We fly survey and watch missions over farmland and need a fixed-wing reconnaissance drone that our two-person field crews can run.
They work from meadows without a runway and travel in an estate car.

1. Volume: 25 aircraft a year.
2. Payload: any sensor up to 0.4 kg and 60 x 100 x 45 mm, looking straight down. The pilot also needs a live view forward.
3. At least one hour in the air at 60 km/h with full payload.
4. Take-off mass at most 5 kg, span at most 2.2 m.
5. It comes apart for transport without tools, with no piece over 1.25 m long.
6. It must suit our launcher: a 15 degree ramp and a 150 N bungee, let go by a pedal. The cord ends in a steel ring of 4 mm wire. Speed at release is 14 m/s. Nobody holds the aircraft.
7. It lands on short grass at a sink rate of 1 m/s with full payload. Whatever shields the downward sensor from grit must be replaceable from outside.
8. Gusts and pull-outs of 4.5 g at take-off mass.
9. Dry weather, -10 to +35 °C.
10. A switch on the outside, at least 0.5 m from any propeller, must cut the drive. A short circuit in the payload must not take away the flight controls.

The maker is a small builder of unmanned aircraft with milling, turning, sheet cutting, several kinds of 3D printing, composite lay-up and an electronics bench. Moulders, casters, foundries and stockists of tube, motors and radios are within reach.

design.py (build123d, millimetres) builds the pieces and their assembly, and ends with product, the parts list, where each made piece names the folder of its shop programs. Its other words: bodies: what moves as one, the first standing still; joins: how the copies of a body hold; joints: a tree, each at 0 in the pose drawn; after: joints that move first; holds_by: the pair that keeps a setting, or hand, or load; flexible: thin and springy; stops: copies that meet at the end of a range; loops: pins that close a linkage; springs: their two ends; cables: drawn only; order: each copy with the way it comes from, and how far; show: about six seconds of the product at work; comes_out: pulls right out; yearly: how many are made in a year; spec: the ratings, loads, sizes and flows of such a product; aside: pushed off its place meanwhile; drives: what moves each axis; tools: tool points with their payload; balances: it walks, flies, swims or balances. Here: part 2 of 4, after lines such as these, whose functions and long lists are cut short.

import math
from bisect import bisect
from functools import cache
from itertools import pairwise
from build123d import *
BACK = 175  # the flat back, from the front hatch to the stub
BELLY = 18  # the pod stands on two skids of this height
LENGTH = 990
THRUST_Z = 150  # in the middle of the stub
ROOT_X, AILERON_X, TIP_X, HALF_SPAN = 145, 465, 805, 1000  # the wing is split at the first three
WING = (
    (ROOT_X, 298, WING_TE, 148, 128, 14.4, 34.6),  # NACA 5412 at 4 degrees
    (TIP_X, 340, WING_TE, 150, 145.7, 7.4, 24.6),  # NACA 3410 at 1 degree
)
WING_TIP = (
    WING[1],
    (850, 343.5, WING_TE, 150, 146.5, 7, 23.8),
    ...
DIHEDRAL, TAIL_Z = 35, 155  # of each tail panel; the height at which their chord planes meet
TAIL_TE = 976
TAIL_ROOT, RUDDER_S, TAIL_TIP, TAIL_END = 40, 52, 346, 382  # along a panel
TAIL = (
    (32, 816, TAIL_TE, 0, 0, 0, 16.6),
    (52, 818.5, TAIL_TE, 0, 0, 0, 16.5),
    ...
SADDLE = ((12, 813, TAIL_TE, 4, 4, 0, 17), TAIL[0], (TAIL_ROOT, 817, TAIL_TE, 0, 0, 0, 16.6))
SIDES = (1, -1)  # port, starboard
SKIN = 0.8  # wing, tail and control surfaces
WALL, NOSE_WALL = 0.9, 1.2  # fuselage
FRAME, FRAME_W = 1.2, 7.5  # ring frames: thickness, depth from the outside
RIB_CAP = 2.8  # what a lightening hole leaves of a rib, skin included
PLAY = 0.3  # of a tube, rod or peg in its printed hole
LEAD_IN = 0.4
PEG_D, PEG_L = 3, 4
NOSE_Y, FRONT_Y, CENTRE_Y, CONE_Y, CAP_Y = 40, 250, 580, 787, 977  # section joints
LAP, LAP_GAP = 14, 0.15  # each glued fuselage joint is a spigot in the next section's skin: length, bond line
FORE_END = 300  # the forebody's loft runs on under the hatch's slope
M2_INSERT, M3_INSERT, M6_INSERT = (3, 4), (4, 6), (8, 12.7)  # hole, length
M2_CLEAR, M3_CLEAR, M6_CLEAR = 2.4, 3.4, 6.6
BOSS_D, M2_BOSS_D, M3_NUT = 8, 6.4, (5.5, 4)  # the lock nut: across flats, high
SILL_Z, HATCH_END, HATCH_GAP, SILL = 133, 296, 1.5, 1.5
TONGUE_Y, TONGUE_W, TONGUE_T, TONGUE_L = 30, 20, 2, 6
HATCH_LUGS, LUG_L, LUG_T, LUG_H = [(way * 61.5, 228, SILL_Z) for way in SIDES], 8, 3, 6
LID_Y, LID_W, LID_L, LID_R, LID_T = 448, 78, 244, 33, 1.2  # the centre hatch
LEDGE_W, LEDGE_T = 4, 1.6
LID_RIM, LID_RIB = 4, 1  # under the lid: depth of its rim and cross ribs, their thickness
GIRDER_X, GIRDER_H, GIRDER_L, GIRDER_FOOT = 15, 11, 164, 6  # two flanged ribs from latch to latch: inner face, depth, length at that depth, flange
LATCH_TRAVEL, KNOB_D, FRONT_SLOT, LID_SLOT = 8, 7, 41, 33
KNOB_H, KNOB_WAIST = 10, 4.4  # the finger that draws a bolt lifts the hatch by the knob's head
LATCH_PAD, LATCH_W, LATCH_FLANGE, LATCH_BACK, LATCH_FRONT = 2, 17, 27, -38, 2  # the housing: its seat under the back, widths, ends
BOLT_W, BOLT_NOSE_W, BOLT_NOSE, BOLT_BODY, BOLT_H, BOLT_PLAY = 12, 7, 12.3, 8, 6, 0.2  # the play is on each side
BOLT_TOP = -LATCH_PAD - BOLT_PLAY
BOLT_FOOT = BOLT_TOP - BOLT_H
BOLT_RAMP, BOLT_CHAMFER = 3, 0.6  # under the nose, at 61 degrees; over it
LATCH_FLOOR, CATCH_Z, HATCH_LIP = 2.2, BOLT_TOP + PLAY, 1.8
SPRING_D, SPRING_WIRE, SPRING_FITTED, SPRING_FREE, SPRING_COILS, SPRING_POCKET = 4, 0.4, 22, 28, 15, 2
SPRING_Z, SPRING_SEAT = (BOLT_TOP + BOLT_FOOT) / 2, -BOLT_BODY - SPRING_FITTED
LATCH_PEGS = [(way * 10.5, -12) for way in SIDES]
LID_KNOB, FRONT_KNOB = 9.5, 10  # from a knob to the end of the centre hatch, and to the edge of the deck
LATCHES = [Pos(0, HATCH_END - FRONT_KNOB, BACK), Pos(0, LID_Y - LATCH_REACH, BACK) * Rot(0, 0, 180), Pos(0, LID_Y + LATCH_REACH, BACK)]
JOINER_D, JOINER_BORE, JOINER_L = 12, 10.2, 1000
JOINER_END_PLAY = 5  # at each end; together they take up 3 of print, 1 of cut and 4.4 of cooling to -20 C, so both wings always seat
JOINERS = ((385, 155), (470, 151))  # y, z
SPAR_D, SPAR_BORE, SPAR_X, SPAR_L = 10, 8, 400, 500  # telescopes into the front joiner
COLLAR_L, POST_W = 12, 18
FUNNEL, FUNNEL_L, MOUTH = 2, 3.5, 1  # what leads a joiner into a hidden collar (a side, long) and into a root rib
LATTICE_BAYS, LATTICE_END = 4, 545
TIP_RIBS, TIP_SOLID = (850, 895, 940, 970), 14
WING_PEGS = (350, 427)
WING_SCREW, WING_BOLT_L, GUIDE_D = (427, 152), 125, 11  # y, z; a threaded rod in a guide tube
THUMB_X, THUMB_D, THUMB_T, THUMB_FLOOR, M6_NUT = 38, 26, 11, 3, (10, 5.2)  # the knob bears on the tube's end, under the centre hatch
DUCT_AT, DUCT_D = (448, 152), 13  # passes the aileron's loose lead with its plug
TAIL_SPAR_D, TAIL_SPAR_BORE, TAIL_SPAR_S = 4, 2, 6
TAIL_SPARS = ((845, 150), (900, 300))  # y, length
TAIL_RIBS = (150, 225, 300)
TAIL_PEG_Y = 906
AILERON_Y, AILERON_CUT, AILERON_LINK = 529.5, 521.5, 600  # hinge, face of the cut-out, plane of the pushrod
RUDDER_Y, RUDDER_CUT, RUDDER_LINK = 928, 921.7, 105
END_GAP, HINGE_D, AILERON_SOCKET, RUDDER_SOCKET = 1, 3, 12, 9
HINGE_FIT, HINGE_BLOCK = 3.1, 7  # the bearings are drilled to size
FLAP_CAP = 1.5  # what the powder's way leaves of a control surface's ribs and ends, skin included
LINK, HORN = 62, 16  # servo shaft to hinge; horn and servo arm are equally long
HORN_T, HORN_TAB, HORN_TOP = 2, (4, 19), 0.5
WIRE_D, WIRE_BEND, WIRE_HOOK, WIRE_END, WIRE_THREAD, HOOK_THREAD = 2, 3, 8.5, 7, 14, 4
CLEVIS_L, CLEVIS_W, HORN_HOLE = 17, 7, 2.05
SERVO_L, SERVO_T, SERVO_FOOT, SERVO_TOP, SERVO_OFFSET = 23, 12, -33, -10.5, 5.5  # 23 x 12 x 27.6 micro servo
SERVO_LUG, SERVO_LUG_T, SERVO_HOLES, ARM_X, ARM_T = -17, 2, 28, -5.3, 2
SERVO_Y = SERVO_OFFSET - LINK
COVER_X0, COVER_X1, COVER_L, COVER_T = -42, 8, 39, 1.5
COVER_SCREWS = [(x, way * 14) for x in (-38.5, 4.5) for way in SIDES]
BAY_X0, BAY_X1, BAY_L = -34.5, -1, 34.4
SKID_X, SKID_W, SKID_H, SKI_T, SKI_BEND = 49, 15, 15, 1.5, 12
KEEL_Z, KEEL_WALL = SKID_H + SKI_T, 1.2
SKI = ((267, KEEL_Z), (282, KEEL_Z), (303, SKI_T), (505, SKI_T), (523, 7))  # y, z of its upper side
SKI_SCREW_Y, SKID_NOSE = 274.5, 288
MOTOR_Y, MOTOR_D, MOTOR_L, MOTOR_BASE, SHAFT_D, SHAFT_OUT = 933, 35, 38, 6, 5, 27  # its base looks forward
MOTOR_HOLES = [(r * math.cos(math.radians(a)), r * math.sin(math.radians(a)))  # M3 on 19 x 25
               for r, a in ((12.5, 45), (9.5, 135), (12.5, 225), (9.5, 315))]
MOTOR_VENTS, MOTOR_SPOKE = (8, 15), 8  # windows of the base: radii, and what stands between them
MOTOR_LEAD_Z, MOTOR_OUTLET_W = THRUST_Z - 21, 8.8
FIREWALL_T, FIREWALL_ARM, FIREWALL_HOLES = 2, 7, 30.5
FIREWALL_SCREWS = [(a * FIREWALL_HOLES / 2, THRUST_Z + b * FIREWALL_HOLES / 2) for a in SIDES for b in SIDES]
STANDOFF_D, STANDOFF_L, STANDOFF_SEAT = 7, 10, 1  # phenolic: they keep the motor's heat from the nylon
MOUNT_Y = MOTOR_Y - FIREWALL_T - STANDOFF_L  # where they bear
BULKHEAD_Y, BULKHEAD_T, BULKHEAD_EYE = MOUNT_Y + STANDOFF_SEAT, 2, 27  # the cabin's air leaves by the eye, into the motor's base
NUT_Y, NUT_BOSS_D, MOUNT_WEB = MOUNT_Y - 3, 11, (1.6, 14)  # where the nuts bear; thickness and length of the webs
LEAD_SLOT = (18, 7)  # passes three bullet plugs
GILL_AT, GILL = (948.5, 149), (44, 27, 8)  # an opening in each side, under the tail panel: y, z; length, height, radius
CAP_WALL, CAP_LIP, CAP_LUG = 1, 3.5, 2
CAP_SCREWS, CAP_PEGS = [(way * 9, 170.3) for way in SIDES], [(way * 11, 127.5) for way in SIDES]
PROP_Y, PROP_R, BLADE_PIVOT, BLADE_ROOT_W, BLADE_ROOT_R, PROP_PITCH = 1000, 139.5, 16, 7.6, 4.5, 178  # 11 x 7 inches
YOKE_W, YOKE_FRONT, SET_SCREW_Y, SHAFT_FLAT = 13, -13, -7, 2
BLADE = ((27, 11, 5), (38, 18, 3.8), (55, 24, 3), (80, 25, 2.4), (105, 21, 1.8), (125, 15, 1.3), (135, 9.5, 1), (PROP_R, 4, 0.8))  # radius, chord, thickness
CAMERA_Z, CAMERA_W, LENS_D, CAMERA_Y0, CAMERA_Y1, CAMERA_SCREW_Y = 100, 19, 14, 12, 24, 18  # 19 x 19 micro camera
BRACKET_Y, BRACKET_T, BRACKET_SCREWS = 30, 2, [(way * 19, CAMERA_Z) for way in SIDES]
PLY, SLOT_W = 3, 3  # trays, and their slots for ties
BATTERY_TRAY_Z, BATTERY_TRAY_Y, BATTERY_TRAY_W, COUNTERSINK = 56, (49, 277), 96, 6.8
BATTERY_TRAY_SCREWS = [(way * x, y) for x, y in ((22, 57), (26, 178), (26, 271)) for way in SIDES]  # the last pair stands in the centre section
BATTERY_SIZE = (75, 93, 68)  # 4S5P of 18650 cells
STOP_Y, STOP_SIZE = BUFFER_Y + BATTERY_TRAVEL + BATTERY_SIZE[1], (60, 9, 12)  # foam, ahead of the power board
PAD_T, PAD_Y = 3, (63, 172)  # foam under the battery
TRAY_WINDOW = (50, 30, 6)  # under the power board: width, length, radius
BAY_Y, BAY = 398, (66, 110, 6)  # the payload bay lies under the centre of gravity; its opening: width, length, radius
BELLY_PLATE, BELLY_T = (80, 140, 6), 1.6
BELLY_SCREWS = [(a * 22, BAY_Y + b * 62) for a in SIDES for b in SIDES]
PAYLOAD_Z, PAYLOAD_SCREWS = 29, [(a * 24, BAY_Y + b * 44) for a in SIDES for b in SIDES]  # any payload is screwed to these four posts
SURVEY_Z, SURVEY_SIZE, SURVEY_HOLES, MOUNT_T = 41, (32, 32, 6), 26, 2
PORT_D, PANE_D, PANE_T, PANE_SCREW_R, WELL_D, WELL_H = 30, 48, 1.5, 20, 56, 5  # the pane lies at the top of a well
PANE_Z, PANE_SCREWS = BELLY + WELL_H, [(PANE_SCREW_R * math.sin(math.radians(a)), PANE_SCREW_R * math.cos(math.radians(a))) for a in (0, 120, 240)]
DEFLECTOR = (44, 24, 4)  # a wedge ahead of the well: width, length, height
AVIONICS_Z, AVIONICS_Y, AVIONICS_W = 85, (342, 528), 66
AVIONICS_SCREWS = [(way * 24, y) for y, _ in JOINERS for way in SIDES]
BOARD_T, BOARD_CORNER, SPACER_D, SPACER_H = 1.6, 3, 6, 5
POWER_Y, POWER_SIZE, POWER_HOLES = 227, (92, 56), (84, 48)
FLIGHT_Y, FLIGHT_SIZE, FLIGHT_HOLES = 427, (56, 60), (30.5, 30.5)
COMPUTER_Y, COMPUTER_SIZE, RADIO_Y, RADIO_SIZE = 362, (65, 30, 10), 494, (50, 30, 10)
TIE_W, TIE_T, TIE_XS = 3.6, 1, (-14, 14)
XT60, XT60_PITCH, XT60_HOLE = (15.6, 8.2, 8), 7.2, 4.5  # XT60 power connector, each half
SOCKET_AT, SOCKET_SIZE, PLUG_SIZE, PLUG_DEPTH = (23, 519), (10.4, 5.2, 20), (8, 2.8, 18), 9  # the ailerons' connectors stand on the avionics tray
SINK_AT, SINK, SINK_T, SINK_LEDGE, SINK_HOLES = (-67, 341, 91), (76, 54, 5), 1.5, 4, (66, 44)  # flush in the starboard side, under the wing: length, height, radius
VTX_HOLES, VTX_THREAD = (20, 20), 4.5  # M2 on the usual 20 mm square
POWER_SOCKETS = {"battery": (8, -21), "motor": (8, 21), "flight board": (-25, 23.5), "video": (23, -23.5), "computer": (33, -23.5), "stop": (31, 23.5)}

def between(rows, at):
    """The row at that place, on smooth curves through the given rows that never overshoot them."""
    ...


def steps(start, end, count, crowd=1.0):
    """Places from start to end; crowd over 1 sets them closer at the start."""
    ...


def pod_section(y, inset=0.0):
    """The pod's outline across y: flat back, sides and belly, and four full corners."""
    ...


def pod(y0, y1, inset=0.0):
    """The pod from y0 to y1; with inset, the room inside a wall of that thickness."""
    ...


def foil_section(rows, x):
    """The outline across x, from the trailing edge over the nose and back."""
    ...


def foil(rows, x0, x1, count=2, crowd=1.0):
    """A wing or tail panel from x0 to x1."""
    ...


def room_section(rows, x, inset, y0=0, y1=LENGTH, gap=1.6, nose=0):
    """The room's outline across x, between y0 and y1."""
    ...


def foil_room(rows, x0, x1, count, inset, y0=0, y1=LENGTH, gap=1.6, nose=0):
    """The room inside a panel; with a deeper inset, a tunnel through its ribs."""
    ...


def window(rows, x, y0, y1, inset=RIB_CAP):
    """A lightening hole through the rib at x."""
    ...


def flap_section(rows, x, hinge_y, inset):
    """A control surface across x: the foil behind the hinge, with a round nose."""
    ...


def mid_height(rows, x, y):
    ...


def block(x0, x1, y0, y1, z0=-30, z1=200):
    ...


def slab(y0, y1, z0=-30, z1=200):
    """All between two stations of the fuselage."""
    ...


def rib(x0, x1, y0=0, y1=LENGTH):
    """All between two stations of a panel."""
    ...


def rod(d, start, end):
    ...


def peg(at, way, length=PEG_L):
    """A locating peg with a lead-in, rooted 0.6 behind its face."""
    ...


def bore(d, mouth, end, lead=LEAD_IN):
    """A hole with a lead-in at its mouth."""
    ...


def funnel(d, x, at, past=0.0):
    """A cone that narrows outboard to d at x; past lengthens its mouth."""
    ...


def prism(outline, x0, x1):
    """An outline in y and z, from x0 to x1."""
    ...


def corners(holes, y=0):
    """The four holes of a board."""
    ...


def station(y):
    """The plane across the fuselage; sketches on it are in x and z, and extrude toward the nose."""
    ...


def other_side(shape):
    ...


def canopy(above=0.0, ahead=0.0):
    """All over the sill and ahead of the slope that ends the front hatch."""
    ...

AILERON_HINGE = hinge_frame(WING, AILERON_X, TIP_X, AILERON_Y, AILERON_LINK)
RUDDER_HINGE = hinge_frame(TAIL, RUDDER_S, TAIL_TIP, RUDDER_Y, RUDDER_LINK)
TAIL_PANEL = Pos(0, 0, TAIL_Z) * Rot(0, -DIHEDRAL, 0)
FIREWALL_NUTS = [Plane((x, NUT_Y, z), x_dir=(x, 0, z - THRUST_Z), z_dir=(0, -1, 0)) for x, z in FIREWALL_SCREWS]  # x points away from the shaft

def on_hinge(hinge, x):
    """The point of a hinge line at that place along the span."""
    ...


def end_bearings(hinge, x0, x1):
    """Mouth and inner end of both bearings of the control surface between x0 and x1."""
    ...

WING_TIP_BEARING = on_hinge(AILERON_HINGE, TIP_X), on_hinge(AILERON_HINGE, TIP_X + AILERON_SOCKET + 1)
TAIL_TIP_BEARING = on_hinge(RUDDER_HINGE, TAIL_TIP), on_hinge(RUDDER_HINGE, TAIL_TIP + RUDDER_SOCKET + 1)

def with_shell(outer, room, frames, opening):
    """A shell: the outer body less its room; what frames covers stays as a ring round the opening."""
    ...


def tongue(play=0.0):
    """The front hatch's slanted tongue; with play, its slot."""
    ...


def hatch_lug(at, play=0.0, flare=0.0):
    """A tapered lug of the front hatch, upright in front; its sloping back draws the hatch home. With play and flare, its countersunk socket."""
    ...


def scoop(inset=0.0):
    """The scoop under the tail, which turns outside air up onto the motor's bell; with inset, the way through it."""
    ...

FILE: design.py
@cache
def make_tail_cone():
    """The saddles and spar sockets of both tail panels, the motor's bulkhead, and behind it a bay that is open to the scoop, to both sides and astern."""
    both = lambda shapes: [s for shape in shapes for s in (shape.moved(TAIL_PANEL), other_side(shape.moved(TAIL_PANEL)))]
    with BuildPart() as skin:
        add(pod(CONE_Y, CAP_Y))
        add(both([Solid.make_loft([foil_section(SADDLE, row[0]) for row in SADDLE], True)]))
    frames = [slab(y - FRAME / 2, y + FRAME / 2) for y, _ in TAIL_SPARS]
    shell = with_shell(skin.part, pod(CONE_Y, CAP_Y, WALL), frames, pod(CONE_Y - 5, TAIL_SPARS[1][0] + 5, FRAME_W))
    boss_l = BULKHEAD_Y - NUT_Y + M3_NUT[1] + PLAY + FRAME
    with BuildPart() as fittings:
        for y, _ in TAIL_SPARS:
            add(slab(y - 3.2, y + 3.2, TAIL_Z - 3, BACK) & Solid.extrude(Face(Wire.make_polygon(
                [(x, y - 5, TAIL_Z + abs(x) * math.tan(math.radians(DIHEDRAL)) + up) for x, up in ((-40, 4), (0, 4), (40, 4), (40, -4), (0, -4), (-40, -4))])), (0, 10, 0)))
            add(slab(y - 0.8, y + 0.8, TAIL_Z - 1, BACK))
        with BuildSketch(station(BULKHEAD_Y)):
            with Locations((0, THRUST_Z)):
                Rectangle(70, 100)
                Circle(BULKHEAD_EYE / 2, mode=Mode.SUBTRACT)
            with Locations((0, MOTOR_LEAD_Z)):
                RectangleRounded(*LEAD_SLOT, 2, mode=Mode.SUBTRACT)
        extrude(amount=BULKHEAD_T)
        with BuildSketch(station(BULKHEAD_Y)):  # bosses for the nuts, each boxed into its corner by two webs
            with Locations(*FIREWALL_SCREWS):
                Circle(NUT_BOSS_D / 2)
        extrude(amount=boss_l)
        with BuildSketch(station(BULKHEAD_Y)):
            with Locations((0, THRUST_Z)), PolarLocations(FIREWALL_HOLES / math.sqrt(2), 4, 45), Locations(Rot(0, 0, -45)), Locations((-MOUNT_WEB[0] / 2, -MOUNT_WEB[0] / 2)):
                Rectangle(MOTOR_D, MOUNT_WEB[0], align=Align.MIN)
                Rectangle(MOUNT_WEB[0], MOTOR_D, align=Align.MIN)
        extrude(amount=MOUNT_WEB[1])
        with BuildSketch(station(CAP_Y)):  # lugs for the cap's screws and pegs
            with Locations(*((x, z + 3) for x, z in CAP_SCREWS)):
                SlotCenterToCenter(6, M2_BOSS_D, rotation=90)
            with Locations(*((x, z - 3) for x, z in CAP_PEGS)):
                SlotCenterToCenter(6, M2_BOSS_D, rotation=90)
        extrude(amount=M2_INSERT[1] + 1)
        add(pod(CONE_Y, CAP_Y, WALL / 2), mode=Mode.INTERSECT)
    pockets = [Solid.extrude(Face(room_section(TAIL, TAIL_ROOT + 1, inset, y0, y1, 3)), (-depth, 0, 0)) for inset, y0, y1, depth in ((1.8, 0, 840, 24), (1.8, 850, 895, 24), (2.4, 905, 935, 9))]
    with BuildPart() as nut_slot:  # each nut is slid in from the eye, and can't turn
        with BuildSketch():
            RegularPolygon((M3_NUT[0] + PLAY) / 2, 6, major_radius=False)
            Rectangle(NUT_BOSS_D / 2 + 1, M3_NUT[0] + PLAY, align=(Align.MAX, Align.CENTER))
        extrude(amount=M3_NUT[1] + PLAY)
    way_in = scoop(NOSE_WALL)
    with BuildPart() as cone:
        add(shell)
        add([fittings.part, scoop().cut(way_in, pod(CONE_Y, CAP_Y, WALL / 2))])
        add(both(pockets + [bore(TAIL_SPAR_D + PLAY, (TAIL_ROOT, y, 0), (TAIL_SPAR_S, y, 0)) for y, _ in TAIL_SPARS]), mode=Mode.SUBTRACT)
        add(way_in & slab(BULKHEAD_Y + 1, CAP_Y - M2_INSERT[1] - 2), mode=Mode.SUBTRACT)
        with BuildSketch(Plane.YZ):
            with Locations(GILL_AT):
                RectangleRounded(*GILL)
        extrude(amount=MOTOR_D, both=True, mode=Mode.SUBTRACT)
        add([*(nut_slot.part.moved(plane.location) for plane in FIREWALL_NUTS), *(rod(M3_CLEAR, (x, MOUNT_Y, z), (x, BULKHEAD_Y - boss_l, z)) for x, z in FIREWALL_SCREWS)], mode=Mode.SUBTRACT)
        add([*(bore(STANDOFF_D + PLAY, (x, BULKHEAD_Y, z), (x, MOUNT_Y, z)) for x, z in FIREWALL_SCREWS),
             *(rod(M2_INSERT[0], (x, CAP_Y, z), (x, CAP_Y - M2_INSERT[1] - 1, z)) for x, z in CAP_SCREWS),
             *(rod(PEG_D + PLAY, (x, CAP_Y, z), (x, CAP_Y - M2_INSERT[1] - 1, z)) for x, z in CAP_PEGS)], mode=Mode.SUBTRACT)
    return cone.part


@cache
def make_firewall():
    """An aluminium cross that carries the motor and leaves its windows open. Origin on the thrust line, on the motor's face."""
    with BuildPart() as firewall:
        with BuildSketch(station(0)):
            for turn in (45, -45):
                SlotCenterToCenter(FIREWALL_HOLES * math.sqrt(2), FIREWALL_ARM, rotation=turn)
            Circle(MOTOR_VENTS[0])
            with Locations(*MOTOR_HOLES):
                Circle(MOTOR_SPOKE / 2)
                Circle(M3_CLEAR / 2, mode=Mode.SUBTRACT)
            with GridLocations(FIREWALL_HOLES, FIREWALL_HOLES, 2, 2):
                Circle(M3_CLEAR / 2, mode=Mode.SUBTRACT)
            Circle(SHAFT_D / 2 + 2, mode=Mode.SUBTRACT)
        extrude(amount=FIREWALL_T)
    return firewall.part


@cache
def make_tail_cap():
    """The blunt stub: an open fairing on two pegs and two screws. The propeller draws the cooling air out through it."""
    with BuildPart() as cap:
        add(pod(CAP_Y, LENGTH))
        fillet(cap.faces().sort_by(Axis.Y)[-1].edges(), 2.5)
        with BuildPart(mode=Mode.SUBTRACT):
            add([pod(CAP_Y - 1, LENGTH - 2, CAP_WALL), Solid.extrude(Face(pod_section(LENGTH - 1, CAP_LIP)).moved(Pos(0, -2, 0)), (0, 4, 0))])
            with BuildSketch(station(CAP_Y + CAP_LUG)):
                with Locations(*((x, z + 3) for x, z in CAP_SCREWS), *((x, z - 3) for x, z in CAP_PEGS)):
                    SlotCenterToCenter(6, M2_BOSS_D, rotation=90)
            extrude(amount=CAP_LUG + 2, mode=Mode.SUBTRACT)
        add([peg((x, CAP_Y, z), (0, -1, 0)) for x, z in CAP_PEGS])
        with Locations(*(Plane((x, LENGTH, z), z_dir=(0, 1, 0)).location for x, z in CAP_SCREWS)):
            CounterBoreHole(M2_CLEAR / 2, 2.3, LENGTH - CAP_Y - CAP_LUG)
    return cap.part


# ---- Skids, drawn on the centre plane
@cache
def make_skid_foam():
    """Closed-cell EVA between keel and ski, which takes the landing."""
    with BuildPart() as foam:
        with BuildSketch(Plane.YZ) as side:
            Polygon(*SKI[1:], (SKI[-1][0], KEEL_Z), align=None)
            fillet(side.vertices().group_by(Axis.Y)[0], SKI_BEND)
            with Locations((SKID_NOSE, 0)):
                Rectangle(LENGTH, BACK, align=Align.MIN, mode=Mode.INTERSECT)
        extrude(amount=SKID_W / 2, both=True)
    return foam.part


@cache
def make_ski():
    """The skid's sole, a wear part: the screw in its nose takes the drag, and its heel is free to rise."""
    (y0, z0), *rest = SKI
    with BuildPart() as ski:
        with BuildSketch(Plane.YZ) as side:
            Polygon((y0 + 2, z0 - SKI_T), *((y, z - SKI_T) for y, z in rest), *SKI[::-1], align=None)
            for bends, radius in ((SKI[1:2], SKI_BEND / 3), (SKI[2:4], SKI_BEND)):
                fillet([v for v in side.vertices() if any(abs(v.X - y) < 0.01 for y, _ in bends)], radius)
        extrude(amount=SKID_W / 2, both=True)
        with Locations((0, SKI_SCREW_Y, KEEL_Z)):
            Hole(M3_CLEAR / 2)
    return ski.part


# ---- Hatches
def latch_seat(place, front):
    """The flat pad under a hatch, with the pegs that locate a latch."""
    return [block(-LATCH_FLANGE / 2, LATCH_FLANGE / 2, LATCH_BACK, front, -LATCH_PAD, -0.95).moved(place),
            *(peg((x, y, -LATCH_PAD), (0, 0, -1), 2).moved(place) for x, y in LATCH_PEGS)]


def latch_slot(place, length):
    with BuildPart() as slot:
        with BuildSketch(Plane.XY.offset(1)):
            with Locations((0, KNOB_D / 2 + PLAY - length / 2)):
                SlotOverall(length, KNOB_D + 2 * PLAY, rotation=90)
        extrude(amount=-LATCH_PAD - 1.2)
    return slot.part.moved(place)


@cache
def make_front_hatch():
    """The long canopy: a tongue at the nose, two lugs in the sill and a latch at its rear edge."""
    skin = (pod(0, FORE_END) & canopy(0, HATCH_GAP)) & slab(0, HATCH_END - HATCH_GAP - HATCH_LIP)
    room = pod(3, FORE_END, 1.0) & canopy(FRAME, HATCH_GAP + 1.7)
    shell = with_shell(skin, room, [slab(0, TONGUE_Y + 4), *(slab(y, y + SKIN) for y in (120, 200))], pod(TONGUE_Y + 6, FORE_END + 5, FRAME_W))
    with BuildPart() as hatch:
        add(shell)
        add(block(-LATCH_FLANGE / 2 - 1, LATCH_FLANGE / 2 + 1, -2.6, 6.4, BOLT_FOOT, -0.6).moved(LATCHES[0]) & canopy(0, HATCH_GAP + 0.4))  # cheeks, bonded to the housing
        add([block(-w / 2, w / 2, -10, end, -12, -LATCH_PAD).moved(LATCHES[0])
             for w, end in ((LATCH_W + 2 * LAP_GAP, LATCH_FRONT + LAP_GAP), (BOLT_NOSE_W + 2 * PLAY, BOLT_NOSE))], mode=Mode.SUBTRACT)
        add([tongue(), *latch_seat(LATCHES[0], 6.2), *(hatch_lug(at) for at in HATCH_LUGS)])
        add(latch_slot(LATCHES[0], FRONT_SLOT), mode=Mode.SUBTRACT)
    return hatch.part


@cache
def make_centre_hatch():
    """A flat lid with a rim that drops into the opening, cross ribs, and two girders that carry the suction to the latch at each end."""
    rim, under = LEDGE_W + 0.5, BACK - LID_T
    reach = LID_L / 2 - LID_R + math.sqrt((LID_R - rim) ** 2 - (GIRDER_X + LID_RIB - LID_W / 2 + LID_R) ** 2) - LID_RIB / 2  # into the rim
    half = [(reach, under), (reach, under - LID_RIM), (GIRDER_L / 2, under - GIRDER_H)]
    girder = prism([(LID_Y + way * y, z) for way in SIDES for y, z in half[::way]], GIRDER_X, GIRDER_X + LID_RIB).fuse(
        block(GIRDER_X, GIRDER_X + GIRDER_FOOT, LID_Y - GIRDER_L / 2, LID_Y + GIRDER_L / 2, under - GIRDER_H, under - GIRDER_H + LID_T))
    with BuildPart() as hatch:
        with BuildSketch(Plane.XY.offset(BACK)):
            with Locations((0, LID_Y)):
                RectangleRounded(LID_W, LID_L, LID_R)
        extrude(amount=-LID_T)
        with BuildSketch(Plane.XY.offset(under)):
            with Locations((0, LID_Y)):
                RectangleRounded(LID_W - 2 * rim, LID_L - 2 * rim, LID_R - rim)
                RectangleRounded(LID_W - 2 * (rim + LID_RIB), LID_L - 2 * (rim + LID_RIB), LID_R - rim - LID_RIB, mode=Mode.SUBTRACT)
                Rectangle(28, LID_L, mode=Mode.SUBTRACT)
                with GridLocations(0, 44, 1, 4):
                    Rectangle(LID_W - 2 * rim - LID_RIB, LID_RIB)
        extrude(amount=-LID_RIM)
        add([girder, other_side(girder)])
        for place in LATCHES[1:]:
            add([*latch_seat(place, LATCH_FRONT), block(-BOLT_NOSE_W / 2, BOLT_NOSE_W / 2, 0, LID_KNOB - 0.5, -LATCH_PAD, -0.95).moved(place)])  # the pad guides the nose as well
            add(latch_slot(place, LID_SLOT), mode=Mode.SUBTRACT)
    return hatch.part


@cache
def make_latch_housing():
    """Origin on the hatch's outside, over the shut bolt's knob; +y toward the catch."""
    floor, front = BOLT_FOOT - BOLT_PLAY, LATCH_FRONT
    with BuildPart() as housing:
        add(block(-LATCH_W / 2, LATCH_W / 2, SPRING_SEAT - 2, front, floor - LATCH_FLOOR, -LATCH_PAD))
        chamfer(housing.edges().filter_by(Axis.X).group_by(Axis.Y)[-1].sort_by(Axis.Z)[0], LATCH_FLOOR + 1.2)
        add(block(-LATCH_FLANGE / 2, LATCH_FLANGE / 2, LATCH_BACK, -3, -LATCH_PAD - 1.2, -LATCH_PAD))
        with BuildSketch(Plane.XY.offset(floor)):
            Rectangle(BOLT_W + 2 * BOLT_PLAY, -SPRING_SEAT - SPRING_POCKET, align=(Align.CENTER, Align.MAX))
            Rectangle(SPRING_D + 2 * PLAY, -SPRING_SEAT, align=(Align.CENTER, Align.MAX))
            Rectangle(BOLT_NOSE_W + 2 * PLAY, front, align=(Align.CENTER, Align.MIN))
            with Locations(*LATCH_PEGS):
                Circle((PEG_D + PLAY) / 2)
        extrude(amount=-floor, mode=Mode.SUBTRACT)
    return housing.part


@cache
def make_latch_bolt():
    """A sliding bolt with a steep ramp under its nose and a waisted knob. Two long legs beside the spring guide it and end its travel."""
    tail, r = SPRING_SEAT + SPRING_POCKET + LATCH_TRAVEL, KNOB_D / 2 - 0.1
    with BuildPart() as bolt:
        with BuildSketch(Plane.YZ):
            Polygon((-1, BOLT_FOOT), (BOLT_NOSE - BOLT_RAMP, BOLT_FOOT), (BOLT_NOSE, BOLT_TOP - BOLT_CHAMFER), (BOLT_NOSE - BOLT_CHAMFER, BOLT_TOP), (-1, BOLT_TOP), align=None)
        extrude(amount=BOLT_NOSE_W / 2, both=True)
        with BuildSketch(Plane.XY.offset(BOLT_FOOT)):
            Rectangle(BOLT_W, -tail, align=(Align.CENTER, Align.MAX))
            with Locations((0, -BOLT_BODY)):
                Rectangle(SPRING_D + 1, SPRING_FITTED, align=(Align.CENTER, Align.MAX), mode=Mode.SUBTRACT)
        extrude(amount=BOLT_H)
        with BuildSketch(Plane.XZ):
            Polygon((0, SPRING_Z), (r, SPRING_Z), (r, 0.3), (KNOB_WAIST / 2, 1.8), (KNOB_WAIST / 2, KNOB_H - 4.5), (r, KNOB_H - 1.6), (r, KNOB_H), (0, KNOB_H), align=None)
        revolve(axis=Axis.Z)
        fillet(bolt.edges().sort_by(Axis.Z)[-1], 1)
        add(rod(2.6, (0, -BOLT_BODY, SPRING_Z), (0, tail, SPRING_Z)))  # keeps the spring straight
    return bolt.part


@cache
def make_latch_spring():
    with BuildPart() as spring:
        with BuildSketch():
            Circle(SPRING_D / 2)
            Circle(SPRING_D / 2 - SPRING_WIRE, mode=Mode.SUBTRACT)
        extrude(amount=SPRING_FITTED)
    return spring.part


# ---- Wing
def rib_spans(end):
    """The lightening holes of a wing rib: ahead of, between and behind the joiners."""
    (front, _), (rear, _) = JOINERS
    return (0, front - POST_W / 2), (front + POST_W / 2, rear - POST_W / 2), (rear + POST_W / 2, end)


def lattice_nodes(x0, x1, line):
    """Where the ribs cross on the front (0) or rear (1) joiner's line."""
    return [x0 + (x1 - x0) / LATTICE_BAYS * (k + 0.25 + line / 2) for k in range(LATTICE_BAYS)]


def lattice(x0, x1, end, tunnel_end):
    """Crossed ribs and both end ribs of a wing section, pierced by three tunnels."""
    pitch = (x1 - x0) / LATTICE_BAYS
    lean = math.degrees(math.atan2(pitch / 2, JOINERS[1][0] - JOINERS[0][0]))
    with BuildPart() as ribs:
        with BuildSketch(Plane.XY.offset(115)):
            with Locations(*((x0 + pitch * (k + 0.25), JOINERS[0][0]) for k in range(-1, LATTICE_BAYS + 1))):
                Rectangle(SKIN, 400, rotation=lean)
                Rectangle(SKIN, 400, rotation=-lean)
            with Locations((x0, 305)):
                Rectangle(x1 - x0, end - 305, align=Align.MIN, mode=Mode.INTERSECT)
            with Locations((x0 - 1, 440), (x1 + 1, 440)):
                Rectangle(4, 320)
        extrude(amount=70)
        add([foil_room(WING, x0 - 4, x1 + 4, 2, RIB_CAP, *span, 5) for span in rib_spans(tunnel_end)], mode=Mode.SUBTRACT)
    return ribs.part


def collar(d, x0, x1, at):
    return rod(d + PLAY + 2, (x0, *at), (x1, *at))


def servo_bay(hinge):
    """What a servo's bay adds inside a panel (seat and pillars), and what it cuts (recess, opening, insert holes)."""
    place, seat_z = hinge * Pos(0, SERVO_Y, 0), -SERVO_T / 2
    seat = [block(COVER_X0 - 1.5, COVER_X1 + 1.5, -COVER_L / 2 - 1.5, COVER_L / 2 + 1.5, -12, seat_z + 1.2), *(rod(M2_BOSS_D, (x, y, seat_z), (x, y, 25)) for x, y in COVER_SCREWS)]
    with BuildPart() as cut:
        with BuildSketch(Plane.XY.offset(seat_z)):
            with Locations(((COVER_X0 + COVER_X1) / 2, 0)):
                RectangleRounded(COVER_X1 - COVER_X0 + 2 * PLAY, COVER_L + 2 * PLAY, 3 + PLAY)
        extrude(amount=-6)
        add(block(BAY_X0, BAY_X1, -BAY_L / 2, BAY_L / 2, seat_z, seat_z + 2))
        with BuildSketch(Plane.XY.offset(seat_z)):
            with Locations(*COVER_SCREWS):
                Circle(M2_INSERT[0] / 2)
        extrude(amount=M2_INSERT[1] + 1.5)
    return [shape.moved(place) for shape in seat], cut.part.moved(place)


def wing_pegs():
    return [(AILERON_X, y, mid_height(WING, AILERON_X, y)) for y in WING_PEGS]


@cache
def make_port_inner_wing():
    """Root to aileron: a skin over crossed ribs, with funnelled collars for both joiners, the wing bolt's insert and a hole for the lead."""
    y, z = WING_SCREW
    hidden = [(x - COLLAR_L / 2, at) for line, at in enumerate(JOINERS) for x in lattice_nodes(ROOT_X, AILERON_X, line) + [AILERON_X - 3]]
    with BuildPart() as ribs:
        add(lattice(ROOT_X, AILERON_X, LATTICE_END, AILERON_Y - 10))
        add([collar(JOINER_D, x, x + COLLAR_L, at) for x, at in hidden + [(ROOT_X - 3, at) for at in JOINERS]])
        add([funnel(JOINER_D + PLAY + 2, x, at) for x, at in hidden])
        add([rib(ROOT_X - 2, ROOT_X + 2, JOINERS[0][0], JOINERS[1][0]), rod(2 * M6_INSERT[0], (ROOT_X, y, z), (ROOT_X + M6_INSERT[1] + 3, y, z)),
             rib(ROOT_X, ROOT_X + M6_INSERT[1], y - FRAME / 2, y + FRAME / 2),
             rib(AILERON_X - AILERON_SOCKET - 1.5, AILERON_X, AILERON_Y - 3.2, AILERON_Y + 3.2), *(rib(AILERON_X - 1.6, AILERON_X + 2, y - 4, y + 4) for y in WING_PEGS)])
    with BuildPart() as wing:
        add(foil(WING, ROOT_X, AILERON_X))
        add(foil_room(WING, ROOT_X - 1, AILERON_X + 1, 2, SKIN).cut(ribs.part), mode=Mode.SUBTRACT)
        add([bore(JOINER_D + PLAY, (ROOT_X, *at), (AILERON_X + 4, *at), MOUTH) for at in JOINERS], mode=Mode.SUBTRACT)
        add([*(funnel(JOINER_D + PLAY, x, at, 0.2) for x, at in hidden), bore(DUCT_D, (ROOT_X, *DUCT_AT), (ROOT_X + 3, *DUCT_AT)),
             rod(M6_INSERT[0], (ROOT_X - 1, y, z), (ROOT_X + M6_INSERT[1] + 1.5, y, z)),
             bore(HINGE_D + PLAY, on_hinge(AILERON_HINGE, AILERON_X), on_hinge(AILERON_HINGE, AILERON_X - AILERON_SOCKET)),
             *(rod(PEG_D + PLAY, Vector(at) + Vector(1, 0, 0), Vector(at) - Vector(PEG_L + 0.5, 0, 0)) for at in wing_pegs())], mode=Mode.SUBTRACT)
    return wing.part

@cache
def make_port_outer_wing():
    """Along the aileron: the joiners end in blind sleeves, the outer spar runs on, and the servo lies in the underside."""
    seat, recess = servo_bay(AILERON_HINGE)
    joiner_end = JOINER_L / 2 + JOINER_END_PLAY
    with BuildPart() as ribs:
        add(lattice(AILERON_X, TIP_X, AILERON_CUT - 14, AILERON_CUT - 19))
        add(rib(AILERON_LINK - 80, AILERON_LINK + COVER_X1 + 3, AILERON_Y + SERVO_Y - 28, AILERON_Y + SERVO_Y + 22), mode=Mode.SUBTRACT)
        add([collar(SPAR_D, x - COLLAR_L / 2, x + COLLAR_L / 2, JOINERS[0]) for x in lattice_nodes(AILERON_X, TIP_X, 0)[1:] + [TIP_X - 3]])
        add([*(collar(JOINER_D, AILERON_X - 2, joiner_end + 3, at) for at in JOINERS), *(rib(AILERON_X, joiner_end, y - SKIN / 2, y + SKIN / 2) for y, _ in JOINERS),
             *(rib(AILERON_X - 2, AILERON_X + 1.6, y - 4, y + 4) for y in WING_PEGS), rib(AILERON_X - 4, TIP_X + 4, AILERON_CUT - FRAME), *seat])
    with BuildPart() as wing:
        add(foil(WING, AILERON_X, TIP_X) & rib(0, HALF_SPAN, 0, AILERON_CUT))
        add(foil_room(WING, AILERON_X - 1, TIP_X + 1, 2, SKIN).cut(ribs.part), mode=Mode.SUBTRACT)
        add([peg(at, (-1, 0, 0)) for at in wing_pegs()])
        add([*(bore(JOINER_D + PLAY, (AILERON_X, *at), (joiner_end, *at)) for at in JOINERS), recess,
             bore(SPAR_D + PLAY, (TIP_X, *JOINERS[0]), (joiner_end - 1, *JOINERS[0]))], mode=Mode.SUBTRACT)
    return wing.part


@cache
def make_port_wing_tip():
    """The rounded tip: glued on last, it traps the outer spar and the aileron's hinge rod."""
    spar_end, bays = SPAR_X + SPAR_L, list(pairwise((TIP_X, *TIP_RIBS, HALF_SPAN)))
    fittings = [rib(TIP_X - 2, TIP_X + FRAME), rib(TIP_X, TIP_X + AILERON_SOCKET + 3.5, AILERON_Y - 3.2, AILERON_Y + 3.2),
                *(collar(SPAR_D, x0, x1, JOINERS[0]) for x0, x1 in ((TIP_X, TIP_X + 9), (TIP_RIBS[0] - 5, TIP_RIBS[0] + 5), (spar_end - COLLAR_L, spar_end + 1.5)))]
    with BuildPart() as tip:
        add([foil(WING_TIP, x0, x1, 4) for x0, x1 in bays])
        add([foil_room(WING_TIP, x0 + SKIN / 2, min(x1 - SKIN / 2, HALF_SPAN - TIP_SOLID), 4, SKIN, nose=3.5).cut(*fittings) for x0, x1 in bays], mode=Mode.SUBTRACT)
        add([*(window(WING_TIP, x, *span) for x in (TIP_X, TIP_RIBS[0]) for span in rib_spans(AILERON_CUT - 10)),
             *(window(WING_TIP, TIP_RIBS[1], *span) for span in rib_spans(AILERON_Y)[1:]), *(window(WING_TIP, x, 0, AILERON_Y) for x in TIP_RIBS[2:])], mode=Mode.SUBTRACT)
        add([bore(SPAR_D + PLAY, (TIP_X, *JOINERS[0]), (spar_end + 0.3, *JOINERS[0])),
             bore(HINGE_FIT, *WING_TIP_BEARING)], mode=Mode.SUBTRACT)
    return tip.part


def control_surface(rows, x0, x1, hinge, count):
    """A hollow surface that turns on its rod in two end blocks, with a slot for the horn. Ends and ribs are open, so that a brush goes right through."""
    bearings = end_bearings(hinge, x0, x1)
    x0, x1, hinge_y = x0 + END_GAP, x1 - END_GAP, hinge.position.Y
    link_x, (tab0, tab1) = hinge.position.X, HORN_TAB
    body = lambda a, b, inset: Solid.make_loft([flap_section(rows, x, hinge_y, inset) for x in steps(a, b, count)], count == 2)
    horn_block = rib(link_x - 3, link_x + 3, hinge_y - 10, hinge_y + tab1 + 2)
    ribs = [rib(x0, x0 + HINGE_BLOCK, 0, hinge_y + 4), rib(x1 - HINGE_BLOCK, x1, 0, hinge_y + 4), horn_block, *(rib(x - SKIN / 2, x + SKIN / 2) for x in steps(x0, x1, 5)[1:-1])]
    with BuildPart() as surface:
        add(body(x0, x1, 0))
        add(body(x0 + 1, x1 - 1, SKIN).cut(*ribs), mode=Mode.SUBTRACT)
        add(foil_room(rows, x0 - 1, x1 + 1, count, FLAP_CAP, hinge_y + 5).cut(horn_block), mode=Mode.SUBTRACT)
        add([*(bore(HINGE_FIT, *ends) for ends in bearings), rod(HINGE_D + PLAY, *(inner for _, inner in bearings)),
             block(-HORN_T / 2 - 0.1, HORN_T / 2 + 0.1, tab0 - 0.1, tab1 + 0.1, -12, HORN_TOP).moved(hinge)], mode=Mode.SUBTRACT)
    return surface.part


@cache
def make_port_aileron():
    return control_surface(WING, AILERON_X, TIP_X, AILERON_HINGE, 2)


# ---- Tail panels, drawn flat: x along the panel
@cache
def make_port_tail_panel():
    """A skin over ribs, with collars for both spars, the hinge rod's inner socket and the servo's bay."""
    seat, recess = servo_bay(RUDDER_HINGE)
    (front, _), (rear, _) = TAIL_SPARS
    with BuildPart() as ribs:
        add([rib(TAIL_ROOT - 2, TAIL_ROOT + 1), rib(TAIL_TIP - 1, TAIL_TIP + 2), *(rib(x - SKIN / 2, x + SKIN / 2) for x in TAIL_RIBS)])
        add([*(window(TAIL, x, front + 5, rear - 5, 2.2) for x in (TAIL_ROOT, TAIL_RIBS[0])), *(window(TAIL, x, 0, rear - 5, 2.2) for x in TAIL_RIBS[1:]),
             window(TAIL, TAIL_ROOT, 0, front - 5, 2.2), window(TAIL, TAIL_ROOT, RUDDER_Y + 6, TAIL_TE, 1.8), window(TAIL, TAIL_TIP, 0, TAIL_PEG_Y - 4, 1.8)], mode=Mode.SUBTRACT)
        for y, length in TAIL_SPARS:
            add([collar(TAIL_SPAR_D, x - 7.5, x + 7.5, (y, 0)) for x in (TAIL_ROOT + 3, *TAIL_RIBS) if x <= length])
            add(rib(TAIL_ROOT, RUDDER_S, y - FRAME / 2, y + FRAME / 2))  # ties the root collar to both skins
        add([rib(RUDDER_S - SKIN, TAIL_END, RUDDER_CUT - SKIN), rib(TAIL_ROOT, RUDDER_S, RUDDER_CUT - SKIN, RUDDER_Y + 3.2), *seat])
    with BuildPart() as panel:
        add(foil(TAIL, TAIL_ROOT, TAIL_TIP, 8).cut(rib(RUDDER_S, TAIL_END, RUDDER_CUT)))
        add(foil_room(TAIL, TAIL_ROOT - 1, TAIL_TIP + 1, 8, SKIN).cut(ribs.part), mode=Mode.SUBTRACT)
        add([*(bore(TAIL_SPAR_D + PLAY, (TAIL_ROOT, y, 0), (TAIL_SPAR_S + length + 3, y, 0)) for y, length in TAIL_SPARS), recess,
             bore(HINGE_D + PLAY, (RUDDER_S, RUDDER_Y, 0), (RUDDER_S - RUDDER_SOCKET, RUDDER_Y, 0)),
             rod(PEG_D + PLAY, (TAIL_TIP - 2, TAIL_PEG_Y, 0), (TAIL_TIP + 1, TAIL_PEG_Y, 0))], mode=Mode.SUBTRACT)
    return panel.part


@cache
def make_tail_tip():
    """Fits either panel, and traps the ruddervator's hinge rod."""
    with BuildPart() as tip:
        add(foil(TAIL, TAIL_TIP, TAIL_END, 7, 0.7))
        add(foil_room(TAIL, TAIL_TIP + 1, TAIL_END - 9, 4, SKIN).cut(rib(TAIL_TIP, TAIL_TIP + RUDDER_SOCKET + 3.5, RUDDER_Y - 3.2, RUDDER_Y + 3.2)), mode=Mode.SUBTRACT)
        add(peg((TAIL_TIP, TAIL_PEG_Y, 0), (-1, 0, 0)))
        add([window(TAIL, TAIL_TIP + 0.5, TAIL_PEG_Y + 4, RUDDER_CUT - 2, 2), window(TAIL, TAIL_TIP + 0.5, 0, TAIL_PEG_Y - 4, 2),
             bore(HINGE_FIT, *TAIL_TIP_BEARING)], mode=Mode.SUBTRACT)
    return tip.part


@cache
def make_port_ruddervator():
    return control_surface(TAIL, RUDDER_S, TAIL_TIP, RUDDER_HINGE, 6)


def starboard(piece, about=Plane.YZ):
    with BuildPart() as mirrored:
        add(piece.mirror(about))
    return mirrored.part


def make_starboard_inner_wing():
    return starboard(make_port_inner_wing())


def make_starboard_outer_wing():
    return starboard(make_port_outer_wing())


def make_starboard_wing_tip():
    return starboard(make_port_wing_tip())


def make_starboard_aileron():
    return starboard(make_port_aileron())


def make_starboard_tail_panel():
    return starboard(make_port_tail_panel())


def make_starboard_ruddervator():
    return starboard(make_port_ruddervator())


# ---- Linkages, in the hinge's frame: x along the hinge, y aft, z up
@cache
def make_horn():
    tab0, tab1 = HORN_TAB
    with BuildPart() as horn:
        with BuildSketch(Plane.YZ):
            with Locations((0, -HORN)):
                Circle(3.5)
            Polygon((tab0, HORN_TOP), (tab0, -7.5), (-2.3, 2.5 - HORN), (1.5, -3.1 - HORN), (tab1, -8), (tab1, HORN_TOP), align=None)
            with Locations((0, -HORN)):
                Circle(HORN_HOLE / 2, mode=Mode.SUBTRACT)
        extrude(amount=HORN_T / 2, both=True)
    return horn.part


@cache
def make_pushrod():
    """Origin on the clevis screw; M2 at both ends: a lock nut keeps the hook in the servo arm, and the clevis sets the length."""
    with BuildPart() as pushrod:
        with BuildLine() as path:
            FilletPolyline((0, -WIRE_END), (0, -LINK), (-WIRE_HOOK, -LINK), radius=WIRE_BEND)
        with BuildSketch(station(-WIRE_END)):
            Circle(WIRE_D / 2)
        sweep(path=path.line)
    return pushrod.part


@cache
def make_clevis():
    with BuildPart() as clevis:
        with BuildSketch(Plane.YZ):
            with Locations((-3.5, 0)):
                SlotCenterToCenter(7, 5)
        extrude(amount=CLEVIS_W / 2, both=True)
        add(rod(4.6, (0, -CLEVIS_L, 0), (0, -7, 0)))
        add([block(-HORN_T / 2 - 0.2, HORN_T / 2 + 0.2, -5.5, 5, -4, 4), rod(HORN_HOLE, (-4, 0, 0), (4, 0, 0)), rod(WIRE_D, (0, -CLEVIS_L, 0), (0, -5, 0))], mode=Mode.SUBTRACT)
    return clevis.part


@cache
def make_servo_cover():
    """Carries the servo on two posts. Origin in the pushrod's plane, level with the servo's middle; turned half round, it fits the other side."""
    inside = -SERVO_T / 2
    with BuildPart() as cover:
        with BuildSketch(Plane.XY.offset(inside)):
            with Locations(((COVER_X0 + COVER_X1) / 2, 0)):
                RectangleRounded(COVER_X1 - COVER_X0, COVER_L, 3)
            with Locations(*COVER_SCREWS):
                Circle(M2_CLEAR / 2, mode=Mode.SUBTRACT)
            with Locations((ARM_X + ARM_T / 2, 0)):
                RectangleRounded(ARM_T + 1.6, 32, 1, mode=Mode.SUBTRACT)
        extrude(amount=-COVER_T)
        with BuildSketch(Plane.YZ.offset(SERVO_LUG)):
            with GridLocations(SERVO_HOLES + 0.5, 0, 2, 1), Locations((0, inside)):
                Rectangle(5, 9.5, align=(Align.CENTER, Align.MIN))
            with GridLocations(SERVO_HOLES, 0, 2, 1):
                Circle(0.85, mode=Mode.SUBTRACT)  # pilot for a 2.2 tapping screw
        extrude(amount=-7)
    return cover.part


@cache
def make_servo_case():
    """Origin on the output shaft, in the pushrod's plane."""
    with BuildPart() as case:
        add(block(SERVO_FOOT, SERVO_TOP, SERVO_OFFSET - SERVO_L / 2, SERVO_OFFSET + SERVO_L / 2, -SERVO_T / 2, SERVO_T / 2))
        fillet(case.edges().filter_by(Axis.X), 1)
        with BuildSketch(Plane.YZ.offset(SERVO_LUG)):
            with Locations((SERVO_OFFSET, 0)):
                RectangleRounded(SERVO_HOLES + 4.4, SERVO_T - 1, 1)
                with GridLocations(SERVO_HOLES, 0, 2, 1):
                    Circle(M2_CLEAR / 2, mode=Mode.SUBTRACT)
        extrude(amount=SERVO_LUG_T)
        with BuildSketch(Plane.YZ.offset(SERVO_TOP)):  # gear tower
            Circle(5.6)
            with Locations((6, 0)):
                Circle(3)
        extrude(amount=ARM_X - 1 - SERVO_TOP)
        add(rod(4.9, (SERVO_TOP - 4, 0, 0), (0, 0, 0)), mode=Mode.SUBTRACT)
    return case.part


@cache
def make_servo_arm():
    """The servo's splined shaft with its stock arm and screw."""
    with BuildPart() as arm:
        with BuildSketch(Plane.YZ.offset(ARM_X)):
            Circle(3.5)
            Polygon((-3.2, 0), (-2.4, -HORN), (2.4, -HORN), (3.2, 0), align=None)
            with Locations((0, -HORN)):
                Circle(2.5)
                Circle(HORN_HOLE / 2, mode=Mode.SUBTRACT)
        extrude(amount=ARM_T)
        add([rod(4.8, (SERVO_TOP - 3.9, 0, 0), (ARM_X, 0, 0)), rod(4, (ARM_X, 0, 0), (ARM_X + ARM_T + 1.2, 0, 0))])
    return arm.part


# ---- Drive, with the origin on the thrust line
@cache
def make_motor_stator():
    """Origin on the mounting face: open base, lead outlet, bearing tube and wound stack."""
    with BuildPart() as stator:
        with BuildSketch(station(MOTOR_BASE)):
            Circle(MOTOR_D / 2 - 0.5)
            Circle(MOTOR_VENTS[1], mode=Mode.SUBTRACT)
            Circle(MOTOR_VENTS[0])
            for turn in (45, -45):
                Rectangle(2 * MOTOR_VENTS[1] + 2, MOTOR_SPOKE, rotation=turn)
            with Locations((0, MOTOR_LEAD_Z - THRUST_Z - 2)):
                Rectangle(MOTOR_OUTLET_W, 7.5, align=(Align.CENTER, Align.MIN))
            with Locations(*MOTOR_HOLES):
                Circle(1.5, mode=Mode.SUBTRACT)
        extrude(amount=MOTOR_BASE)
        add(rod(12, (0, MOTOR_BASE, 0), (0, MOTOR_L - 5, 0)))
        with BuildSketch(station(MOTOR_L - 8)):
            Circle(13.8)
            with PolarLocations(12, 12):
                Rectangle(6, 1.2, mode=Mode.SUBTRACT)
        extrude(amount=20)
        add(rod(SHAFT_D + 0.06, (0, -1, 0), (0, MOTOR_L, 0)), mode=Mode.SUBTRACT)
    return stator.part


@cache
def make_motor_rotor():
    """The bell with its magnets, and the shaft with a flat for the hub's set screw."""
    with BuildPart() as rotor:
        with BuildSketch(station(MOTOR_L)):
            Circle(MOTOR_D / 2)
        extrude(amount=MOTOR_L - MOTOR_BASE - 0.5)
        chamfer(rotor.edges().sort_by(Axis.Y)[-1], 2)
        add(rod(28.4, (0, 0, 0), (0, MOTOR_L - 4.9, 0)), mode=Mode.SUBTRACT)
        with BuildSketch(station(MOTOR_L + 1)):
            with PolarLocations(10, 6):
                Circle(3)
        extrude(amount=7, mode=Mode.SUBTRACT)
        add(rod(SHAFT_D, (0, 0, 0), (0, MOTOR_L + SHAFT_OUT, 0)))
        flat_y = PROP_Y + SET_SCREW_Y - MOTOR_Y
        add(block(SHAFT_FLAT, SHAFT_D, flat_y - 2.5, flat_y + 2.5, -3, 3), mode=Mode.SUBTRACT)
    return rotor.part


@cache
def make_propeller_hub():
    """Origin between the blades' pivots. Each fork stops its blade open at the front and folded at the root."""
    slot = BLADE_ROOT_W / 2 + 0.1
    with BuildPart() as hub:
        with BuildSketch(Plane.YZ):
            with Locations((-1, 0)):
                RectangleRounded(11, 2 * BLADE_PIVOT + 13, 2)
            with Locations((5, 0)):
                RectangleRounded(6, 2 * (BLADE_PIVOT - BLADE_ROOT_R), 1)
        extrude(amount=YOKE_W / 2, both=True)
        add(rod(YOKE_W + 1, (0, YOKE_FRONT, 0), (0, -BLADE_ROOT_R, 0)))
        for way in SIDES:
            z0, z1 = sorted((way * (BLADE_PIVOT - BLADE_ROOT_R), way * 30))
            add([block(-slot, slot, -BLADE_ROOT_R, 10, z0, z1), rod(3.1, (-8, 0, way * BLADE_PIVOT), (8, 0, way * BLADE_PIVOT))], mode=Mode.SUBTRACT)
        add([rod(SHAFT_D + 0.02, (0, YOKE_FRONT, 0), (0, MOTOR_Y + MOTOR_L + SHAFT_OUT - PROP_Y, 0)), rod(3, (0, SET_SCREW_Y, 0), (8, SET_SCREW_Y, 0))], mode=Mode.SUBTRACT)
    return hub.part


@cache
def make_propeller_blade():
    """Origin on its pivot; it stands along z, twisted to the propeller's pitch. Turning right-handed about y, it pushes toward the nose."""
    def section(radius, chord, thick):
        twist = min(math.degrees(math.atan(PROP_PITCH / (2 * math.pi * radius))), 30)
        return Wire.make_ellipse(chord / 2, thick / 2, Plane.XY.offset(radius - BLADE_PIVOT)).rotate(Axis.Z, -twist)

    with BuildPart() as blade:
        with BuildSketch(Plane.YZ):
            Circle(BLADE_ROOT_R - 0.1)
            Rectangle(2 * BLADE_ROOT_R, BLADE[0][0] - BLADE_PIVOT + 1, align=(Align.CENTER, Align.MIN))
            Circle(1.55, mode=Mode.SUBTRACT)
        extrude(amount=BLADE_ROOT_W / 2, both=True)
        add(Solid.make_loft([section(*between(BLADE, r)) for r in steps(BLADE[0][0], PROP_R, 12, 0.85)]))
    return blade.part


# ---- Trays, brackets and boards
@cache
def make_battery_tray():
    """As narrow as the battery along its travel, so that the straps go round both and slide with it."""
    y0, y1 = BATTERY_TRAY_Y
    waist, w = BATTERY_SIZE[0] / 2, BATTERY_TRAY_W / 2
    edge = [(waist - 9, y0), (waist, y0 + 14), (waist, STOP_Y), (w, STOP_Y + 10), (w, y1 - 20), (waist - 4, y1)]
    with BuildPart() as tray:
        with BuildSketch() as outline:
            Polygon(*edge, *((-x, y) for x, y in edge[::-1]), align=None)
            fillet(outline.vertices(), 5)
            with Locations(*BATTERY_TRAY_SCREWS, *corners(POWER_HOLES, POWER_Y)):
                Circle(M3_CLEAR / 2, mode=Mode.SUBTRACT)
            with Locations((0, POWER_Y)):
                RectangleRounded(*TRAY_WINDOW, mode=Mode.SUBTRACT)
        extrude(amount=PLY)
        with Locations(*((x, y, PLY) for x, y in BATTERY_TRAY_SCREWS)):
            CounterSinkHole(M3_CLEAR / 2, COUNTERSINK / 2, counter_sink_angle=90)
    return tray.part


@cache
def make_battery_pad():
    """Non-slip foam between the tray's screws, under most of the battery's travel."""
    y0, y1 = PAD_Y
    with BuildPart() as pad:
        with BuildSketch():
            with Locations((0, (y0 + y1) / 2)):
                RectangleRounded(BATTERY_SIZE[0] - 3, y1 - y0, 4)
        extrude(amount=PAD_T)
    return pad.part


@cache
def make_battery_stop():
    with BuildPart() as stop:
        with BuildSketch():
            RectangleRounded(*STOP_SIZE[:2], 2, align=(Align.CENTER, Align.MIN))
        extrude(amount=STOP_SIZE[2])
    return stop.part


@cache
def make_payload_tray():
    """Shuts the payload bay between the skids, with the pane in a well behind a deflector. It carries the payload, and comes off with four screws."""
    top, roof, (wide, long, high) = BELLY + BELLY_T, PANE_Z + PANE_T, DEFLECTOR
    lip = BAY_Y - WELL_D / 2 - 1
    well = lambda wall: [(0, BELLY), (WELL_D / 2 + wall, BELLY), (PANE_D / 2 + PLAY + wall, PANE_Z), (PANE_D / 2 + PLAY + wall, roof + wall), (0, roof + wall)]
    with BuildPart() as tray:
        with BuildSketch(Plane.XY.offset(BELLY)):
            with Locations((0, BAY_Y)):
                RectangleRounded(*BELLY_PLATE)
            with Locations(*BELLY_SCREWS):
                Circle(M3_CLEAR / 2, mode=Mode.SUBTRACT)
        extrude(amount=BELLY_T)
        with BuildSketch(Plane.XY.offset(top)):  # the rim that locates it in the opening
            with Locations((0, BAY_Y)):
                RectangleRounded(BAY[0] - 2 * PLAY, BAY[1] - 2 * PLAY, BAY[2] - PLAY)
                RectangleRounded(BAY[0] - 3.6, BAY[1] - 3.6, BAY[2] - 1.8, mode=Mode.SUBTRACT)
        extrude(amount=2)
        chamfer(tray.faces().sort_by(Axis.Z)[-1].outer_wire().edges(), LEAD_IN)
        add(prism([(lip - long, BELLY), (lip - 2, BELLY - high), (lip, BELLY - high), (lip, BELLY)], -wide / 2, wide / 2))
        for wall, mode in ((BELLY_T, Mode.ADD), (0, Mode.SUBTRACT)):
            with BuildSketch(station(BAY_Y)):
                Polygon(*well(wall), align=None)
            revolve(axis=Axis((0, BAY_Y, 0), (0, 0, 1)), mode=mode)
        with BuildSketch(Plane.XY.offset(roof)):
            with Locations((0, BAY_Y)), Locations(*PANE_SCREWS):
                Circle(M2_BOSS_D / 2)
        extrude(amount=PAYLOAD_Z - PLAY - roof)
        with BuildSketch(Plane.XY.offset(top)):
            with Locations(*PAYLOAD_SCREWS):
                Circle(BOSS_D / 2)
        extrude(amount=PAYLOAD_Z - top)
        with Locations(*((x, y, PAYLOAD_Z) for x, y in PAYLOAD_SCREWS)):
            Hole(M3_INSERT[0] / 2, M3_INSERT[1] + 1.5)
        with Locations((0, BAY_Y, PAYLOAD_Z)):
            Hole(PORT_D / 2)
            with Locations(*PANE_SCREWS):
                Hole(M2_INSERT[0] / 2)
    return tray.part


@cache
def make_camera_mount():
    """Holds the survey camera on the payload posts; a larger camera takes its place."""
    with BuildPart() as mount:
        with BuildSketch(Plane.XY.offset(PAYLOAD_Z)):
            with Locations((0, BAY_Y)):
                Circle(22)
            for boss, post in zip(SURVEY_SCREWS, PAYLOAD_SCREWS):
                SlotCenterPoint(((boss[0] + post[0]) / 2, (boss[1] + post[1]) / 2), post, BOSS_D)
            with Locations((0, BAY_Y)):
                Circle(14, mode=Mode.SUBTRACT)
            with Locations(*PAYLOAD_SCREWS):
                Circle(M3_CLEAR / 2, mode=Mode.SUBTRACT)
        extrude(amount=MOUNT_T)
        with BuildSketch(Plane.XY.offset(SURVEY_Z)):
            with Locations(*SURVEY_SCREWS):
                Circle(3.2)
        extrude(amount=PAYLOAD_Z + MOUNT_T - SURVEY_Z)
        with Locations(*((x, y, SURVEY_Z) for x, y in SURVEY_SCREWS)):
            Hole(M2_INSERT[0] / 2, M2_INSERT[1] + 1.5)
    return mount.part


@cache
def make_avionics_tray():
    y0, y1 = AVIONICS_Y
    with BuildPart() as tray:
        with BuildSketch():
            with Locations((0, (y0 + y1) / 2)):
                RectangleRounded(AVIONICS_W, y1 - y0, 10)
            with Locations(*AVIONICS_SCREWS, *corners(FLIGHT_HOLES, FLIGHT_Y)):
                Circle(M3_CLEAR / 2, mode=Mode.SUBTRACT)
            for y in (COMPUTER_Y, RADIO_Y):
                with Locations((0, y)), GridLocations(TIE_XS[1] - TIE_XS[0], RADIO_SIZE[1] + SLOT_W - 0.4, 2, 2):
                    RectangleRounded(TIE_W + 0.5, SLOT_W, 0.4, mode=Mode.SUBTRACT)
            with Locations(*((way * SOCKET_AT[0], SOCKET_AT[1]) for way in SIDES)):
                Rectangle(SOCKET_SIZE[0] + 0.2, SOCKET_SIZE[1] + 0.2, mode=Mode.SUBTRACT)
            with Locations((0, FLIGHT_Y)):  # lightening holes
                RectangleRounded(18, 56, 5, mode=Mode.SUBTRACT)
                RectangleRounded(52, 18, 5, mode=Mode.SUBTRACT)
        extrude(amount=PLY)
    return tray.part


@cache
def make_camera_bracket():
    """A fork that holds the nose camera by its two side screws."""
    half = CAMERA_W / 2
    with BuildPart() as bracket:
        with BuildSketch(station(BRACKET_Y)):
            with Locations((0, CAMERA_Z)):
                RectangleRounded(46, 14, 3)
                RectangleRounded(12, 8, 2, mode=Mode.SUBTRACT)
            with Locations(*BRACKET_SCREWS):
                Circle(M2_CLEAR / 2, mode=Mode.SUBTRACT)
        extrude(amount=BRACKET_T)
        for way in SIDES:
            with BuildSketch(Plane.YZ.offset(way * half)):
                with Locations((CAMERA_SCREW_Y - 4, CAMERA_Z)):
                    RectangleRounded(BRACKET_Y - CAMERA_SCREW_Y + 3.5, 12, 1, align=(Align.MIN, Align.CENTER))
                with Locations((CAMERA_SCREW_Y, CAMERA_Z)):
                    Circle(M2_CLEAR / 2, mode=Mode.SUBTRACT)
            extrude(amount=way * BRACKET_T)
    return bracket.part


@cache
def make_camera_pane():
    """A wear part, changed from outside with three screws."""
    with BuildPart() as pane:
        with BuildSketch():
            Circle(PANE_D / 2)
            with Locations(*PANE_SCREWS):
                Circle(M2_CLEAR / 2, mode=Mode.SUBTRACT)
        extrude(amount=PANE_T)
    return pane.part


@cache
def make_cooling_plate():
    """Part of the starboard skin, and the video transmitter's heat sink; z = 0 is its outside."""
    with BuildPart() as plate:
        with BuildSketch():
            RectangleRounded(*SINK)
            with Locations(*corners(SINK_HOLES), *corners(VTX_HOLES)):
                Circle(M2_CLEAR / 2, mode=Mode.SUBTRACT)
        extrude(amount=SINK_T)
    return plate.part


@cache
def make_wing_knob():
    """A fluted knob with a nut bonded into its hexagon. Origin where it bears."""
    with BuildPart() as knob:
        with BuildSketch():
            Circle(THUMB_D / 2)
            with PolarLocations(THUMB_D / 2 + 1.5, 8):
                Circle(3.5, mode=Mode.SUBTRACT)
        extrude(amount=THUMB_T)
        with BuildSketch(Plane.XY.offset(THUMB_FLOOR)):
            RegularPolygon(M6_NUT[0] / 2 + 0.1, 6, major_radius=False)
        extrude(amount=THUMB_T, mode=Mode.SUBTRACT)
        add(bore(6.2, (0, 0, 0), (0, 0, THUMB_FLOOR)), mode=Mode.SUBTRACT)
    return knob.part


def bare_board(size, holes):
    with BuildPart() as board:
        with BuildSketch():
            RectangleRounded(*size, BOARD_CORNER)
            with Locations(*corners(holes)):
                Circle(1.6, mode=Mode.SUBTRACT)
        extrude(amount=BOARD_T)
    return board.part


@cache
def make_power_board():
    with BuildPart() as board:
        add(bare_board(POWER_SIZE, POWER_HOLES))
        with Locations(POWER_SOCKETS["battery"], POWER_SOCKETS["motor"]), GridLocations(XT60_PITCH, 0, 2, 1):
            Hole(XT60_HOLE / 2)
    return board.part


@cache
def make_flight_board():
    return bare_board(FLIGHT_SIZE, FLIGHT_HOLES)


# ---- Bought equipment and standard parts, to their outside sizes
@cache
def tube(d, inside, length):
    with BuildPart() as piece:
        with BuildSketch():
            Circle(d / 2)
            if inside:
                Circle(inside / 2, mode=Mode.SUBTRACT)
        extrude(amount=length)
    return piece.part


@cache
def spar(d, inside, length, lead=LEAD_IN):
    """A tube or rod, cut to length, with a lead-in at both ends."""
    with BuildPart() as piece:
        add(tube(d, inside, length))
        chamfer(piece.edges().filter_by(GeomType.CIRCLE).group_by(SortBy.RADIUS)[-1], lead)
    return piece.part


@cache
def module(size, radius=2, fins=0):
    """A cased or sleeved unit that stands on z = 0; fins: grooves of its heat sink."""
    with BuildPart() as unit:
        Box(*size, align=(Align.CENTER, Align.CENTER, Align.MIN))
        fillet(unit.edges().filter_by(Axis.Z), radius)
        if fins:
            with BuildSketch(Plane.XY.offset(size[2])):
                with GridLocations((size[0] - 6) / fins, 0, fins, 1):
                    Rectangle(1.6, size[1] - 6)
            extrude(amount=-2, mode=Mode.SUBTRACT)
    return unit.part
